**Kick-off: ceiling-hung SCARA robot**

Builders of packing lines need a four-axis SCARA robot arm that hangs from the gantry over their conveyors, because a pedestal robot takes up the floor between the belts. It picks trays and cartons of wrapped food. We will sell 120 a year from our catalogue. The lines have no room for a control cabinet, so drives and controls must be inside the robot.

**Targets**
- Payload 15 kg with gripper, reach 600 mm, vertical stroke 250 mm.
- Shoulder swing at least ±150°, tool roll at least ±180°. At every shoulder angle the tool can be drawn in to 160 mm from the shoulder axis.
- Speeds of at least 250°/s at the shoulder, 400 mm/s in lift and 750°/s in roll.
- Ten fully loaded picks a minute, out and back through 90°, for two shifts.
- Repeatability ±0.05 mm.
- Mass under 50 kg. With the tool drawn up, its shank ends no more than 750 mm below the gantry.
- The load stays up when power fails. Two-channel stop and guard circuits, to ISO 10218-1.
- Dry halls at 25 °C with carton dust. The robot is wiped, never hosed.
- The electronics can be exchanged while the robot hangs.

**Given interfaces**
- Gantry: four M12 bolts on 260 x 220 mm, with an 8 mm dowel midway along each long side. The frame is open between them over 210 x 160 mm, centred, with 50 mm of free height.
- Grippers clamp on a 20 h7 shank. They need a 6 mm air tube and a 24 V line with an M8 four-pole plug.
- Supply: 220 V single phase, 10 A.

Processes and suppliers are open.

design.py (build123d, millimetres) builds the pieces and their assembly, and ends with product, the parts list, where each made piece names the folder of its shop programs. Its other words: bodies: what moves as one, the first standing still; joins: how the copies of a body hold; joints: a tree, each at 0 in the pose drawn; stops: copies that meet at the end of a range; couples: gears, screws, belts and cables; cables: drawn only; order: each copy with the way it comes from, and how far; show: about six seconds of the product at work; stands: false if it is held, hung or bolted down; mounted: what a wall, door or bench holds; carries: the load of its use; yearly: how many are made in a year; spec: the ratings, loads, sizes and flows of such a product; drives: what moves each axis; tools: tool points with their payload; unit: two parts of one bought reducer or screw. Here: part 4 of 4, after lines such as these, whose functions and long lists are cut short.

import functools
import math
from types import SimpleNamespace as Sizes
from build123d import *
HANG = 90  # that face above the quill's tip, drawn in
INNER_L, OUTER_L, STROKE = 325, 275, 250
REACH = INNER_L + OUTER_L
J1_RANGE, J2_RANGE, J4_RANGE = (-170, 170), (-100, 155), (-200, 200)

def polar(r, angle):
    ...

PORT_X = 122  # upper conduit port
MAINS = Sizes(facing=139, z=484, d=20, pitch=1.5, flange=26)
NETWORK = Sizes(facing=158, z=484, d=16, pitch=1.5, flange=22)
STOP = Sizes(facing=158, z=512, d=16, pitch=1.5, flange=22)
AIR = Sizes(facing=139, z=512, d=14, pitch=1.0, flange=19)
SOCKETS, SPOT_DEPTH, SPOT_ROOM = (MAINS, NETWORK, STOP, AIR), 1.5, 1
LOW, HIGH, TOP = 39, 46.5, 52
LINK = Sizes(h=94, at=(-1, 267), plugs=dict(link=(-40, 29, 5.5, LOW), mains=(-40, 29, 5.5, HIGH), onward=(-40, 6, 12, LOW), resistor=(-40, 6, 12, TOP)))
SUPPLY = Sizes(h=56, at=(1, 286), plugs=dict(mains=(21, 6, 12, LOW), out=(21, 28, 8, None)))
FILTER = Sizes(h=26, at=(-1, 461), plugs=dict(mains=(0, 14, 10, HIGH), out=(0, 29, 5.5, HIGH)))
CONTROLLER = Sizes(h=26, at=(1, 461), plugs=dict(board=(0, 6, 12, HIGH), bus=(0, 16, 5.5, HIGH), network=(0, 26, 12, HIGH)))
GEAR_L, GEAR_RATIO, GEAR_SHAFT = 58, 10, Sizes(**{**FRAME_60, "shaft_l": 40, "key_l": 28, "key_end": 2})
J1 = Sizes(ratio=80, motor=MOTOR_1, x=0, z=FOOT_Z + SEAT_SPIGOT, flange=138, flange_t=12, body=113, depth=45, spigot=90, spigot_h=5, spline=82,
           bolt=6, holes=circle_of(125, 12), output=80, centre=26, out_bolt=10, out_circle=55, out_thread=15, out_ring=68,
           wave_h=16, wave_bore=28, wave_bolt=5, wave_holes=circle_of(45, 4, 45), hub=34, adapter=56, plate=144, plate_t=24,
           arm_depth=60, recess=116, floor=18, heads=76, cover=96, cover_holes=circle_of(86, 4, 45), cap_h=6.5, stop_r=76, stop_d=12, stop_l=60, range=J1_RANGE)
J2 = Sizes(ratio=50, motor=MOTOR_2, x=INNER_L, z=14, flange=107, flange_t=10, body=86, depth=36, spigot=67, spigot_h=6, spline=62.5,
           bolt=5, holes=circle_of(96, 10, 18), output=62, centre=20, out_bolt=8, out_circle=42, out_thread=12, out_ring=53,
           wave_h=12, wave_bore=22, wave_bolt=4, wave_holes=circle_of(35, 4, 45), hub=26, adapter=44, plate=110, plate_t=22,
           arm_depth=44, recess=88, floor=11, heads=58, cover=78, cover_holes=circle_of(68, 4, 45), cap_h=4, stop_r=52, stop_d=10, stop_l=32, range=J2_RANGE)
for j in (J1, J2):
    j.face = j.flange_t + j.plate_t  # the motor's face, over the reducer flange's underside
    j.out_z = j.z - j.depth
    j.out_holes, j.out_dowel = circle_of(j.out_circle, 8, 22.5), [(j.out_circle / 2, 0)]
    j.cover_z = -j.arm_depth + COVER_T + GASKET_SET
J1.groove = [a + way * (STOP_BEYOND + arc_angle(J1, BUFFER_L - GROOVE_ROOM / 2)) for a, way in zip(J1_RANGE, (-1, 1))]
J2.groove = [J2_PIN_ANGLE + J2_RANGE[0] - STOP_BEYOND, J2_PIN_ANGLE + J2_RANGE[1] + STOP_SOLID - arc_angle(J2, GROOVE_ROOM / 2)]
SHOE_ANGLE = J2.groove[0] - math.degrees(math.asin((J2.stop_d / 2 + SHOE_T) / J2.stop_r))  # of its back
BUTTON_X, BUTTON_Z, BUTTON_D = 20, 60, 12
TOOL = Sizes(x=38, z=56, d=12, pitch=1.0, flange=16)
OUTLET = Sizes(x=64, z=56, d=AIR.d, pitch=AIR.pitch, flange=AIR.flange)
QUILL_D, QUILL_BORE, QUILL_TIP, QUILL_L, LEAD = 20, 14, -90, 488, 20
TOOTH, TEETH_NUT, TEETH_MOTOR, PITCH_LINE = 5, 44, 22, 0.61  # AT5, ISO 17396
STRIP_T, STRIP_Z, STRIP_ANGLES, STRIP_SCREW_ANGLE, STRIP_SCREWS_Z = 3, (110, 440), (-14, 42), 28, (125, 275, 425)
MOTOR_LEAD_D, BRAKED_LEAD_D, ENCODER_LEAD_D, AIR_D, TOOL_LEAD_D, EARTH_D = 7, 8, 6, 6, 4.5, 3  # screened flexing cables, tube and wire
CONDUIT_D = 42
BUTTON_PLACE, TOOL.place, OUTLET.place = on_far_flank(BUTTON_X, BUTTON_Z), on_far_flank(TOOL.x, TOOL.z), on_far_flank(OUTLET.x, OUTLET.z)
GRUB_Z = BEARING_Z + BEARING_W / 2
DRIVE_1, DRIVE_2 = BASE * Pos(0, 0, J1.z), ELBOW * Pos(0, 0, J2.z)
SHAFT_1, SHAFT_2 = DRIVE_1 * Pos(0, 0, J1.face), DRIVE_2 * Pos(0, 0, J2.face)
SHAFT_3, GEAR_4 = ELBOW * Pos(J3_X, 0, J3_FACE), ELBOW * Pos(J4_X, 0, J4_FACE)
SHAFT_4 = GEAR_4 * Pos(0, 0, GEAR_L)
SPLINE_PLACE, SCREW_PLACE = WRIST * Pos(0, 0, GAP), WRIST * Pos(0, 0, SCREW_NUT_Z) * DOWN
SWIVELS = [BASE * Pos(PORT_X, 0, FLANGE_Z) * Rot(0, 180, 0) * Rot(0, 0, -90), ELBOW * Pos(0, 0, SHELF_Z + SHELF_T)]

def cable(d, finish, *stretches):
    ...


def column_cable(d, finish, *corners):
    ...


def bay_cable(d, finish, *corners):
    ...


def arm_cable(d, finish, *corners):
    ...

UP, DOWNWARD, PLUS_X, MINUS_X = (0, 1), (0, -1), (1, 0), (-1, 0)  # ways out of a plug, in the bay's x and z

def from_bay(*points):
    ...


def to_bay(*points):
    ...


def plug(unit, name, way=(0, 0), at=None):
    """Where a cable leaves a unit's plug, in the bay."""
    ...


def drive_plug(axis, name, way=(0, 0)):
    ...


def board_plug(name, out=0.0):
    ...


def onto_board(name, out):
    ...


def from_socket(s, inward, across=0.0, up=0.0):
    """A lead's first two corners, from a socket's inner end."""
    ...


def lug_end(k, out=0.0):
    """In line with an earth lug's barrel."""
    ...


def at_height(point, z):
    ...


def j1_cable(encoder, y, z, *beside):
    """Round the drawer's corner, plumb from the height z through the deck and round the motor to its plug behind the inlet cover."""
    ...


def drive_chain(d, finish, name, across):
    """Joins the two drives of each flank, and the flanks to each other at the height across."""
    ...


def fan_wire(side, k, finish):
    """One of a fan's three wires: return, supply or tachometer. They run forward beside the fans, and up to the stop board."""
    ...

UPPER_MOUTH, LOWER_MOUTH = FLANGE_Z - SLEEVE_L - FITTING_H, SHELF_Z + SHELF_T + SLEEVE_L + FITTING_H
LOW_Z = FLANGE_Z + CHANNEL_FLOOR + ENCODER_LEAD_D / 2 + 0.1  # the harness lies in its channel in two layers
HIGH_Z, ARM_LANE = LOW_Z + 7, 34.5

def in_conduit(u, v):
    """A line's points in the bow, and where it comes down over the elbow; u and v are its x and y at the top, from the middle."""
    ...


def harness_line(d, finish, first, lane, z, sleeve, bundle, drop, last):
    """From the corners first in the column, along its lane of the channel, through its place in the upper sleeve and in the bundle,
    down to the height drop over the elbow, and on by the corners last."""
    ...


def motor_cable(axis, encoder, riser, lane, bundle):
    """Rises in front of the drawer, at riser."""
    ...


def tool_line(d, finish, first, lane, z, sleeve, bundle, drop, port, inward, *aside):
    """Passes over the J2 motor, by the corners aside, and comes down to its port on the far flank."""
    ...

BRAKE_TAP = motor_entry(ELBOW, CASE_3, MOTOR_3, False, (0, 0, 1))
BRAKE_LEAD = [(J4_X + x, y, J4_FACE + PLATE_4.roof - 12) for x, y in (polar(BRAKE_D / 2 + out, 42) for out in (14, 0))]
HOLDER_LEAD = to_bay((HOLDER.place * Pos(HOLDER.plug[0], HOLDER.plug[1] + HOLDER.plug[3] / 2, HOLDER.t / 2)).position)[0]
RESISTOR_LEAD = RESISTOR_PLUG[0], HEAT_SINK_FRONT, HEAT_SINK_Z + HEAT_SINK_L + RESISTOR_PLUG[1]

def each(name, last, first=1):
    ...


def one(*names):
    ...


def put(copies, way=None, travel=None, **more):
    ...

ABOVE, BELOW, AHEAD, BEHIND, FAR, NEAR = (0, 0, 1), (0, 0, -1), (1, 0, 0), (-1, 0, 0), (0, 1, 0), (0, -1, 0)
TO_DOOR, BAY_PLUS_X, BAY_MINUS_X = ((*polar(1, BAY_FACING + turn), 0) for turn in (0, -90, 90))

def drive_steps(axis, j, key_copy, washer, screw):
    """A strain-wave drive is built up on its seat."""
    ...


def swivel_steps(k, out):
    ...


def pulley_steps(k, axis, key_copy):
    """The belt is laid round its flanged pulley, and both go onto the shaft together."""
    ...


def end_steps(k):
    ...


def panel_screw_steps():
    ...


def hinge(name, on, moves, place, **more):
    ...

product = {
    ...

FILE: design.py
    "bodies": {
        "frame": one("Top flange", "Column tube", "Foot ring"),
        "J1 rotor": one("J1 rotor", "J1 key", "J1 wave adapter", "J1 wave generator", "J1 end washer", "J1 end screw") + each("J1 adapter screw", 4),
        "inner arm": one("Inner arm", "J1 bearing inner ring", "J1 flexspline", "J1 output ring", "J2 bearing inner ring", "J2 flexspline", "J2 output ring", "J1 stop pin", "J1 sealing cap", "J2 sealing cap",
                         "Blanking plug", "J1 gasket", "J2 gasket", "J1 cover", "J2 cover", "Belly cover", "J2 buffer", "Buffer shoe")
        + each("Diamond pin", 2) + each("J1 output screw", 8) + each("J2 output screw", 8) + each("Cover screw", 8) + each("Belly screw", 6),
        "outer arm": one("Outer arm", "Brake button", "J2 circular spline", "J2 bearing outer ring", "J2 output seal", "J2 input ring", "J2 motor flange", "J2 motor", "J2 encoder",
                         "Spline nut ring", "Screw nut ring", "Nut bracket", "J3 motor plate", "J4 motor plate", "J3 motor", "J3 brake", "J3 encoder", "J4 gear case", "J4 motor",
                         "J4 encoder", "J3 belt", "J4 belt", "Conduit bracket", "Harness grip", "Hood wall", "Hood roof", "Far hood wall", "Far hood roof", "Nose strip",
                         "J2 stop pin", "Nose buffer", "Tool socket", "Air outlet", "J4 brake")
        + ["Earth lug-3", "Earth screw-3", "Swivel housing-2", "Swivel bearing outer-2", "Swivel set screw-2", "Dowel-2", "Diamond pin-3"] + each("J2 reducer screw", 10) + each("Nut flange screw", 12)
        + each("Bearing ball row", 4) + each("Plate washer", 8) + each("Hood screw", 6) + each("Strip screw", 3) + each("Brake screw", 3) + each("J3 jack screw", 2) + each("J4 jack screw", 2)
        + [copy for name in ("J2 motor screw", "Bracket screw", "J3 plate screw", "J4 plate screw", "J3 motor screw", "J4 gear screw", "J4 motor screw",
                             "Post", "Post screw", "Shelf screw", "Swivel screw") for copy in each(name, 4)],
        "J2 rotor": one("J2 rotor", "Key", "J2 wave adapter", "J2 wave generator", "End washer", "End screw") + each("J2 adapter screw", 4),
        "spline nut": one("Spline nut", "Nut pulley") + each("Pulley screw", 6),
        "quill": one("Quill") + each("Collar", 2) + each("Collar screw", 4) + each("Bumper", 2),
        "screw nut": ["Screw nut-1", "Nut pulley-2"] + each("Pulley screw", 12, 7),
        "J3 rotor": ["J3 rotor-1", "Key-2", "Motor pulley-1", "End washer-2", "End screw-2"],
        "J4 pulley": ["J4 gear carrier-1", "J4 key-1", "Motor pulley-2", "J4 brake disc-1", "End washer-3", "End screw-3"],
        "J4 rotor": ["J4 rotor-1", "Key-3", "J4 gear sun-1"],
        **{body: [f"{name}-{k}" for name in ("Swivel sleeve", "Swivel bearing inner", "Circlip", "Conduit fitting")] for k, body in ((1, "upper swivel"), (2, "lower swivel"))},
    },
    # Every screw in the drives, the arms, the hood and the door is set with threadlocker, the door's at 1.3 N m. Screws through a gasket are run down until it is 0.85 thick.
    "joins": [
        ["Column tube-1", "Top flange-1", "weld"], ["Column tube-1", "Foot ring-1", "weld"],  # fillets outside; the top seam also has a run inside, 2.5 deep, laid through the flange's bore
        *[[copy, "Column tube-1", "weld"] for copy in ("Fan deck-1", *each("Cleat", 2))],  # stitched inside, with a leg of 3.5: the cleats from above, the deck from below, on the half away from the door
        ["Hood roof-1", "Hood wall-1", "weld"], ["Far hood roof-1", "Far hood wall-1", "weld"], ["Nose strip-1", "Hood wall-1", "weld"],  # TIG; the hood's seams are ground flush
        # The dowels are m6 in H7, a light drive fit; they and the diamond pins are shut in between two blind holes
        ["Dowel-1", "J1 seat-1", "press"], *[[copy, "Inner arm-1", "press"] for copy in each("Diamond pin", 2)], ["Dowel-2", "Outer arm-1", "press"], ["Diamond pin-3", "Outer arm-1", "press"],
        ["J1 stop pin-1", "Inner arm-1", "glue"], ["J2 stop pin-1", "Outer arm-1", "press"],
        *[[copy, "Inner arm-1", "press"] for copy in one("Blanking plug", "J1 sealing cap", "J2 sealing cap")], ["Filter mat-1", "Column tube-1", "press"],
        *[[copy, "J1 seat-1", "glue"] for copy in each("Buffer", 2)], ["J2 buffer-1", "Inner arm-1", "glue"], ["Buffer shoe-1", "J2 buffer-1", "glue"], ["Nose buffer-1", "Outer arm-1", "glue"],
        ["Harness pad-1", "Cap-1", "glue"], ["Harness grip-1", "Conduit bracket-1", "press"], ["Grommet-1", "Fan deck-1", "snap"],
        *[[f"Collar-{k}", "Quill-1", "clamp"] for k in (1, 2)], *[[f"Bumper-{k}", f"Collar-{k}", "glue"] for k in (1, 2)],
        *[[f"Swivel sleeve-{k}", f"Swivel bearing inner-{k}", "press"] for k in (1, 2)], *[[f"Circlip-{k}", f"Swivel sleeve-{k}", "snap"] for k in (1, 2)],
        *[[copy, "Battery holder-1", "snap"] for copy in each("Cell", 4)],
    ],
    # The J1 pads and both J2 buffers lie 0.2 degrees beyond their ranges. J4 has no stop; the controller ends its range.
    # With J1 at 0 the tower clears the conduit by 10 mm from stop to stop. Where J1 is so far negative that the conduit lies round the column on the tower's side,
    #   the controller keeps J2 under +135. The ranges stand each alone
    "joints": [
        hinge("J1", "frame", "inner arm", DRIVE_1 * Pos(0, 0, 13 - J1.depth), range=list(J1_RANGE)),
        hinge("J2", "inner arm", "outer arm", DRIVE_2 * Pos(0, 0, 13 - J2.depth), range=list(J2_RANGE)),
        hinge("J4", "outer arm", "spline nut", SPLINE_PLACE, range=list(J4_RANGE)),
        {"name": "J3", "type": "slide", "on": "spline nut", "moves": "quill", "at": list(SPLINE_PLACE.position), "axis": [0, 0, 1], "range": [-STROKE, 0]},
        hinge("J1 rotor", "frame", "J1 rotor", SHAFT_1), hinge("J2 rotor", "outer arm", "J2 rotor", SHAFT_2),
        hinge("screw nut", "outer arm", "screw nut", SCREW_PLACE), hinge("J3 rotor", "outer arm", "J3 rotor", SHAFT_3),
        hinge("J4 pulley", "outer arm", "J4 pulley", GEAR_4), hinge("J4 rotor", "outer arm", "J4 rotor", SHAFT_4),
        hinge("upper swivel", "frame", "upper swivel", SWIVELS[0] * Pos(0, 0, GRUB_Z)), hinge("lower swivel", "outer arm", "lower swivel", SWIVELS[1] * Pos(0, 0, GRUB_Z)),
    ],
    "stops": [{"joint": "J3", "at": 0, "between": ["Bumper-1", "Spline nut-1"]}, {"joint": "J3", "at": -STROKE, "between": ["Bumper-2", "Screw nut-1"]}],
    "couples": [
        {"follows": "J1 rotor", "drive": "J1", "ratio": -J1.ratio, "between": ["J1 wave generator-1", "J1 flexspline-1"], "unit": True},
        {"follows": "J2 rotor", "drive": "J2", "ratio": J2.ratio, "between": ["J2 wave generator-1", "J2 flexspline-1"], "unit": True},
        {"follows": "screw nut", "drive": "J3", "ratio": -360 / LEAD, "between": ["Screw nut-1", "Quill-1"], "unit": True},
        {"follows": "J3 rotor", "drive": "screw nut", "ratio": TEETH_NUT / TEETH_MOTOR, "between": ["Motor pulley-1", "Nut pulley-2"], "belt": "J3 belt-1"},
        {"follows": "J4 pulley", "drive": "J4", "ratio": TEETH_NUT / TEETH_MOTOR, "between": ["Motor pulley-2", "Nut pulley-1"], "belt": "J4 belt-1"},
        {"follows": "J4 rotor", "drive": "J4 pulley", "ratio": GEAR_RATIO, "between": ["J4 gear sun-1", "J4 gear carrier-1"], "unit": True},
    ],
    # Motor torque x ratio x efficiency (strain wave 0.75, screw and belts 0.85); peaks are the reducers' limits, J3's motor's and the J4 belt's
    #   (571 N of the 650 that its ten teeth in mesh bear). J3 lifts 156 N and has 0.8 g to spare at its rating.
    # The controller scales its ramps to the payload. With 15 kg J1 comes to its speed in 0.3 s and J2 in 0.2 s: 290 and 118 N m, with the links' coupling.
    #   It then lifts at 1 g at most, which tilts the output bearings with 265 and 110 N m (they bear 313 and 156), and it slows the swing as the quill goes out,
    #   to keep the moment at the spline nut under 60 N m (100 MPa).
    "drives": [
        {"joint": "J1", "by": ["J1 motor-1", "J1 rotor-1"], "rated": 140, "peak": 390, "speed": 300},
        {"joint": "J2", "by": ["J2 motor-1", "J2 rotor-1"], "rated": 47, "peak": 127, "speed": 360},
        {"joint": "J3", "by": ["J3 motor-1", "J3 rotor-1"], "rated": 650, "peak": 1900, "speed": 500, "brake": True, "with": "J4"},
        {"joint": "J4", "by": ["J4 motor-1", "J4 rotor-1"], "rated": 11, "peak": 20, "speed": 900, "brake": True},
    ],
    "tools": [{"on": "Quill-1", "at": [REACH, 0, HANG + QUILL_TIP], "payload_kg": 15}],
    # Rails:
    #   220 V 10 A: mains socket, fused filter, link supply, power supply.
    #   Earth, 1.5 mm2: from the socket to the heat sink and to the column, and from the sink through the conduit to the outer arm, each on a bare seat with a screw of its own.
    #     The hood and its bracket are bonded to the outer arm by their screws, on bare seats.
    #   310 V link (white): link supply, then the four drives in a chain. The braking resistor's thermal switch drops the link supply's contactor.
    #   24 V 3.7 A: power supply, stop board, then controller (0.4 A), the drives' logic and stop inputs (0.7 A), both brakes (0.75 A), fans and relays (0.6 A) and the tool (0.5 A, fused).
    #   3.6 V: four cells, each behind a diode, a 100 mA fuse on the stop board, the drives' stop chain, encoder cables.
    # Each drive feeds one motor (orange; J1 4 x 0.75 mm2, 15 A peak; the others 4 x 0.5 mm2, 8.4 A peak) and reads its encoder (green).
    # The J3 motor cable has three more cores for both brakes and their release button. The controller reaches the drives by EtherCAT (blue), and watches both fans' speed.
    # Stop, guard and reset: socket, three force-guided relays on the stop board, then both safety inputs of every drive (yellow) and the brake output.
    #   The drives brake along their ramps and shut their torque off 0.4 s later (stop category 1).
    # Tool valve and sensor: stop board, grey cable, tool socket. Air: inlet, blue polyamide tube, outlet. The valve is on the tool, whose own spiral lines plug in on the arm.
    # The conduit is highly flexible corrugated polyurethane with nine lines, 640 mm long between its fittings' mouths. At J1's ends it lies round the column,
    #   as the upper port stands off the axis, and needs 609 mm with bends of R 100, 638 with R 126. As drawn its tightest bend is R 53, 6.6 diameters of its thickest line.
    "cables": [
        cable(CONDUIT_D, "black plastic", [["upper swivel", [PORT_X, 0, HANG + UPPER_MOUTH + 6], [0, 0, -1]], *in_conduit(0, 0)[0], ["lower swivel", [INNER_L, 0, HANG + LOWER_MOUTH - 6], [0, 0, -1]]]),
        motor_cable(2, False, (-22, 66.5), -8, (4.8, -5.8)), motor_cable(3, False, (-6, 67), 0, (0, 0)), motor_cable(4, False, (11, 66), 8, (4.8, 5.8)),
        motor_cable(2, True, (-22, 59), -3, (-6.3, -3)), motor_cable(3, True, (-9, 59), 3, (-6.3, 3)), motor_cable(4, True, (5, 59), 9, (-1.6, 6.8)),
        tool_line(AIR_D, "blue plastic", [*from_socket(AIR, 10), (-22, -9, LOW_Z)], -9, LOW_Z, (-1.5, -9), (-1.6, -6.8), 190, OUTLET, 27, (-4, 42, 170)),
        tool_line(TOOL_LEAD_D, "grey rubber", [*from_bay(*onto_board("tool", 14.5)[::-1], at_height(board_plug("tool", 14.5), 440), (30, 60, 500), (30, 60, HIGH_Z)), (58, 14.5, HIGH_Z)],
                  14.5, HIGH_Z, (10.5, 3), (6.3, 0), 150, TOOL, 14),
        harness_line(EARTH_D, "yellow plastic", [lug_end(4), lug_end(4, 12), (40, -18, 520), (40, -18, HIGH_Z), (62, -14.5, HIGH_Z)], -14.5, HIGH_Z, (10.5, -3), (9, -3), 141,
                     [at_height(lug_end(3, 12), 141), lug_end(3, 12), lug_end(3)]),
        arm_cable(3.5, "grey rubber", (BRAKE_TAP[0] + 3, ARM_LANE + 6, BRAKE_TAP[2]), (BRAKE_TAP[0] + 3, ARM_LANE + 6, 130), (BRAKE_TAP[0] + 3, ARM_LANE, 105), (BUTTON_X - 1, ARM_LANE, 105), (BUTTON_X - 1, ARM_LANE, BUTTON_Z + 5)),
        arm_cable(3.5, "grey rubber", (BRAKE_TAP[0] - 3, ARM_LANE + 6, BRAKE_TAP[2]), (BRAKE_TAP[0] - 3, ARM_LANE + 6, 120), (160, ARM_LANE, 112), (149, 28, 100), at_height(BRAKE_LEAD[0], 60), *BRAKE_LEAD),
        j1_cable(False, 62, 320, (44, 56, 398), (60, 30, 370)), j1_cable(True, 59, 290, (45, 55, 360), (57, 34, 330)),
        bay_cable(5, "black rubber", *to_bay(*from_socket(MAINS, 18)), at_height(plug(FILTER, "mains"), MAINS.z), plug(FILTER, "mains", UP)),
        column_cable(EARTH_D, "yellow plastic", *from_socket(MAINS, 8, -4, -4), lug_end(1, 26), lug_end(1)),
        column_cable(EARTH_D, "yellow plastic", *from_socket(MAINS, 10, 4, 4), (-57, 33, 505), (-57, 33, 525), (-57, *lug_end(2, 9.5)[1:]), lug_end(2, 9.5), lug_end(2)),
        bay_cable(5, "black rubber", plug(FILTER, "out", DOWNWARD), plug(LINK, "mains", UP)), bay_cable(5, "black rubber", plug(LINK, "onward", PLUS_X), plug(SUPPLY, "mains", MINUS_X)),
        bay_cable(5, "white rubber", plug(LINK, "link", UP), drive_plug(3, "link", DOWNWARD)), *drive_chain(5, "white rubber", "link", 446.5),
        bay_cable(5, "white rubber", plug(LINK, "resistor", PLUS_X), (0, *plug(LINK, "resistor")[1:]), (0, TOP, 460), (RESISTOR_LEAD[0], TOP, RESISTOR_LEAD[2]), RESISTOR_LEAD),
        bay_cable(5, "blue rubber", *to_bay(*from_socket(NETWORK, 42)), (-22, 45, 486), at_height(plug(CONTROLLER, "network"), NETWORK.z), plug(CONTROLLER, "network", UP)),
        bay_cable(4.5, "blue rubber", plug(CONTROLLER, "bus", DOWNWARD), drive_plug(1, "bus", UP)), *drive_chain(4.5, "blue rubber", "bus", 322),
        bay_cable(4.5, "red rubber", plug(SUPPLY, "out"), (44, 58, 307), *onto_board("supply", 15.5)),
        bay_cable(4.5, "grey rubber", plug(CONTROLLER, "board", MINUS_X), (2, *plug(CONTROLLER, "board")[1:]), (2, HIGH, 345), (21, 66, 300), (22, 68, 265), *onto_board("controller", 14.5)),
        bay_cable(5, "yellow rubber", *to_bay(*from_socket(STOP, 32)), (-30, 48, STOP.z), (-7, TOP, 480), (-7, TOP, 340), at_height(board_plug("stop", 15.5), 315), *onto_board("stop", 15.5)),
        bay_cable(4.5, "yellow rubber", board_plug("drives"), (-26, 63, 225), (-41, 64, 235), (-39, 58, 270), (-38.5, 58, 310), at_height(drive_plug(3, "stop"), 334), drive_plug(3, "stop", DOWNWARD)),
        *drive_chain(4.5, "yellow rubber", "stop", 440.5),
        bay_cable(2.5, "red rubber", HOLDER_LEAD, at_height(HOLDER_LEAD, 330), (-58, 38, 330), (-46, 56, 315), *onto_board("battery", 8.5)),
        *[fan_wire(side, k, f"{colour} rubber") for side in (-1, 1) for k, colour in enumerate(("black", "red", "yellow"), -1)],
    ],
    # The harness is made up on the bench in its conduit, between both swivels, and its plugs go through the two 42 wells. It is laid in the flange's open channel and in the
    #   open arm; grip, lid and cap then close on it. The J1 motor is plugged in through the empty bay. The drawer, wired on the bench, goes in last, under the leads,
    #   which hang out at the door's top corners; they are then earthed and plugged on its front.
    # The nuts come off the quill on keeper sleeves and are run back onto it
    "order": [
        put("Column tube-1"), put("Fan deck-1", BELOW, 150), put(each("Cleat", 2), TO_DOOR, 160), put("Top flange-1", ABOVE, 20), put("Foot ring-1", BELOW, 20),
        {"group": "J1 drive", "steps": [put("J1 seat-1"), put("Dowel-1", ABOVE, 15), put(each("Buffer", 2), BELOW, 15), *drive_steps("J1", J1, "J1 key-1", "J1 end washer-1", "J1 end screw-1")]},
        put("@J1 drive", BELOW, 170), put(each("Seat screw", 12), BELOW, 35),
        put("Grommet-1", ABOVE, 15), put("Earth lug-2", ABOVE, 15), put("Earth screw-2", ABOVE, 20),
        *[put(f"{name}-1", (*polar(1, s.facing), 0), 25) for name, s in zip(("Mains socket", "Network socket", "Stop socket", "Air inlet"), SOCKETS)],

        {"group": "inner arm", "steps": [
            put("Inner arm-1"), {"group": "J2 buffer", "steps": [put("J2 buffer-1"), put("Buffer shoe-1", (*polar(1, SHOE_ANGLE + 90), 0), 10)]}, put("@J2 buffer", ABOVE, 30),
            put(each("Diamond pin", 2) + one("J1 stop pin", "Blanking plug"), ABOVE, 60), put(one("J1 sealing cap", "J2 sealing cap"), BELOW, 30),
            put("Belly cover-1", BELOW, 25), put(each("Belly screw", 6), BELOW, 20)]},
        put("@inner arm", BELOW, 40), put(each("J1 output screw", 8), BELOW, 55),
        {"group": "outer arm", "steps": [
            put("Outer arm-1"), put(["Dowel-2", "Diamond pin-3"], ABOVE, 15), put("J2 stop pin-1", BELOW, 20), put("Nose buffer-1", FAR, 30), *drive_steps("J2", J2, "Key-1", "End washer-1", "End screw-1"),
            put("Earth lug-3", ABOVE, 70), put("Earth screw-3", ABOVE, 70), put(one("Brake button", "Tool socket", "Air outlet"), BUTTON_PLACE.z_axis.direction, 40),
            put(one("Spline nut ring", "Spline nut") + each("Bearing ball row", 2), BELOW, 50), put(each("Nut flange screw", 6), BELOW, 25), put("Nut pulley-1", ABOVE, 20), put(each("Pulley screw", 6), ABOVE, 30),
            {"group": "J4 drive", "steps": [
                put("J4 motor plate-1"), put(each("J4 jack screw", 2), AHEAD, 15), put(one("J4 gear case", "J4 gear carrier", "J4 gear sun"), ABOVE, 50), put(each("J4 gear screw", 4), BELOW, 65),
                *pulley_steps(2, "J4", "J4 key-1"), put(one("J4 brake", "J4 brake disc"), BELOW, 30), put(each("Brake screw", 3), BELOW, 35), *end_steps(3),
                {"group": "J4 servo", "steps": [put(one("J4 motor", "J4 encoder", "J4 rotor")), put("Key-3", AHEAD, 15)]}, put("@J4 servo", ABOVE, 40), put(each("J4 motor screw", 4), ABOVE, 80)]},
            put("@J4 drive", ABOVE, 70), put(each("Plate washer", 4), ABOVE, 180), put(each("J4 plate screw", 4), ABOVE, 190),
            {"group": "J3 drive", "steps": [put("J3 motor plate-1"), put(each("J3 jack screw", 2), AHEAD, 15), put(one("J3 motor", "J3 brake", "J3 encoder", "J3 rotor"), ABOVE, 40),
                                            put(each("J3 motor screw", 4), ABOVE, 125), *pulley_steps(1, "J3", "Key-2"), *end_steps(2)]},
            put("@J3 drive", ABOVE, 70), put(each("Plate washer", 8, 5), ABOVE, 190), put(each("J3 plate screw", 4), ABOVE, 200),
            {"group": "screw nut", "steps": [put("Nut bracket-1"), put(one("Screw nut ring", "Screw nut") + each("Bearing ball row", 4, 3), ABOVE, 30), put(each("Nut flange screw", 12, 7), ABOVE, 30),
                                             put("Nut pulley-2", BELOW, 45), put(each("Pulley screw", 12, 7), BELOW, 45)]},
            put("@screw nut", ABOVE, 60), put(each("Bracket screw", 4), ABOVE, 80),
            {"group": "quill", "steps": [put("Quill-1"), put("Collar-1", BELOW, 85), put(each("Collar screw", 2), FAR, 30), put("Bumper-1", ABOVE, 420)]},
            put("@quill", BELOW, 430), put("Bumper-2", ABOVE, 40), put("Collar-2", ABOVE, 40), put(each("Collar screw", 4, 3), FAR, 30),
            put(each("Post", 4), ABOVE, 70), put(each("Post screw", 4), BELOW, 25)]},
        put("@outer arm", ABOVE, 40), put(each("J2 output screw", 8), BELOW, 40),
        put(one("J1 gasket", "J2 gasket"), BELOW, 15), put(one("J1 cover", "J2 cover"), BELOW, 15), put(each("Cover screw", 8), BELOW, 15),
        {"group": "conduit bracket", "steps": [*swivel_steps(2, ABOVE), put("Conduit bracket-1", BELOW, 20), put(each("Swivel screw", 4), BELOW, 20)]},
        put("@conduit bracket", ABOVE, 30), put(each("Shelf screw", 4), ABOVE, 25), {"group": "upper swivel", "steps": swivel_steps(1, BELOW)}, put("@upper swivel", BELOW, 20),
        put("Harness grip-1", BELOW, 15), put("Lid gasket-1", ABOVE, 15), put("Lid-1", ABOVE, 20), put(each("Lid screw", 6), ABOVE, 20),
        {"group": "cap", "steps": [put("Cap-1"), put("Harness pad-1", BELOW, 10)]}, put("@cap", ABOVE, 20), put(each("Cap screw", 4), ABOVE, 45),
        {"group": "drawer", "steps": [
            put("Heat sink-1"), put("Plenum-1", BELOW, 15), put(each("Plenum screw", 2), BELOW, 25), put(each("Fan", 2), BELOW, 15), put("Drawer floor-1", BELOW, 15), put(each("Fan screw", 8), BELOW, 45),
            put(one("Link supply", "Mains filter") + each("Servo drive", 3, 2), BAY_MINUS_X, 30), put(each("Unit screw", 14), BAY_MINUS_X, 45),
            put(one("Power supply", "Controller", "Servo drive") + ["Servo drive-4"], BAY_PLUS_X, 30), put(each("Unit screw", 28, 15), BAY_PLUS_X, 45),
            put("Braking resistor-1", ABOVE, 15), put(each("Resistor screw", 2), ABOVE, 35), put("Board carrier-1", TO_DOOR, 40), put(each("Carrier screw", 2), TO_DOOR, 40),
            put(each("Board spacer", 4), TO_DOOR, 30), put("Stop board-1", TO_DOOR, 40), put(each("Board washer", 4), TO_DOOR, 30), put(each("Board screw", 4), TO_DOOR, 40)]},
        put("@drawer", TO_DOOR, 160), put(each("Drawer screw", 4), TO_DOOR, 160), put(["Earth lug-1", "Earth lug-4"], TO_DOOR, 60), put(["Earth screw-1", "Earth screw-4"], TO_DOOR, 60),
        {"group": "hatch", "steps": [put("Hatch-1"), put(each("Holder screw", 2), BEHIND, 25), put(each("Board spacer", 6, 5), AHEAD, 25), put("Battery holder-1", AHEAD, 25),
                                     put(each("Holder nut", 2), AHEAD, 20), put(each("Cell", 4), AHEAD, 25)]},
        put("Hatch gasket-1", BEHIND, 30), put("@hatch", BEHIND, 40),
        *[put(copy, FAR, 40) for copy in one("Filter mat", "Inlet gasket", "Inlet cover")], put("Door-1", TO_DOOR, 40), *panel_screw_steps(),
        {"group": "near hood", "steps": [put("Hood wall-1"), put("Hood roof-1", ABOVE, 30), put("Nose strip-1", path=[[-10, 0, 0], [0, 40, 0]])]}, put("@near hood", NEAR, 110),
        {"group": "far hood", "steps": [put("Far hood wall-1"), put("Far hood roof-1", ABOVE, 30)]}, put("@far hood", FAR, 80),
        put(each("Hood screw", 6), ABOVE, 20), put(each("Strip screw", 3), (*polar(1, STRIP_SCREW_ANGLE), 0), 15),
    ],
    "show": [
        {"move": {"J1": -35, "J2": -60, "J4": 95}, "seconds": 1.0}, {"move": {"J3": -240}, "seconds": 0.7}, {"move": {"J3": -20}, "seconds": 0.7},
        {"move": {"J1": 35, "J2": 85, "J4": -120}, "seconds": 1.3}, {"move": {"J3": -200}, "seconds": 0.6}, {"move": {"J3": 0}, "seconds": 0.6},
        {"move": {"J1": 0, "J2": 0, "J4": 0}, "seconds": 1.0},
    ],
    "carries": [{"on": ["Quill-1"], "newtons": 147}],
    "stands": False,
    "mounted": ["Top flange-1"],
    "spec": {"grams": 40000, "volts": 220, "watts": 1750},
}
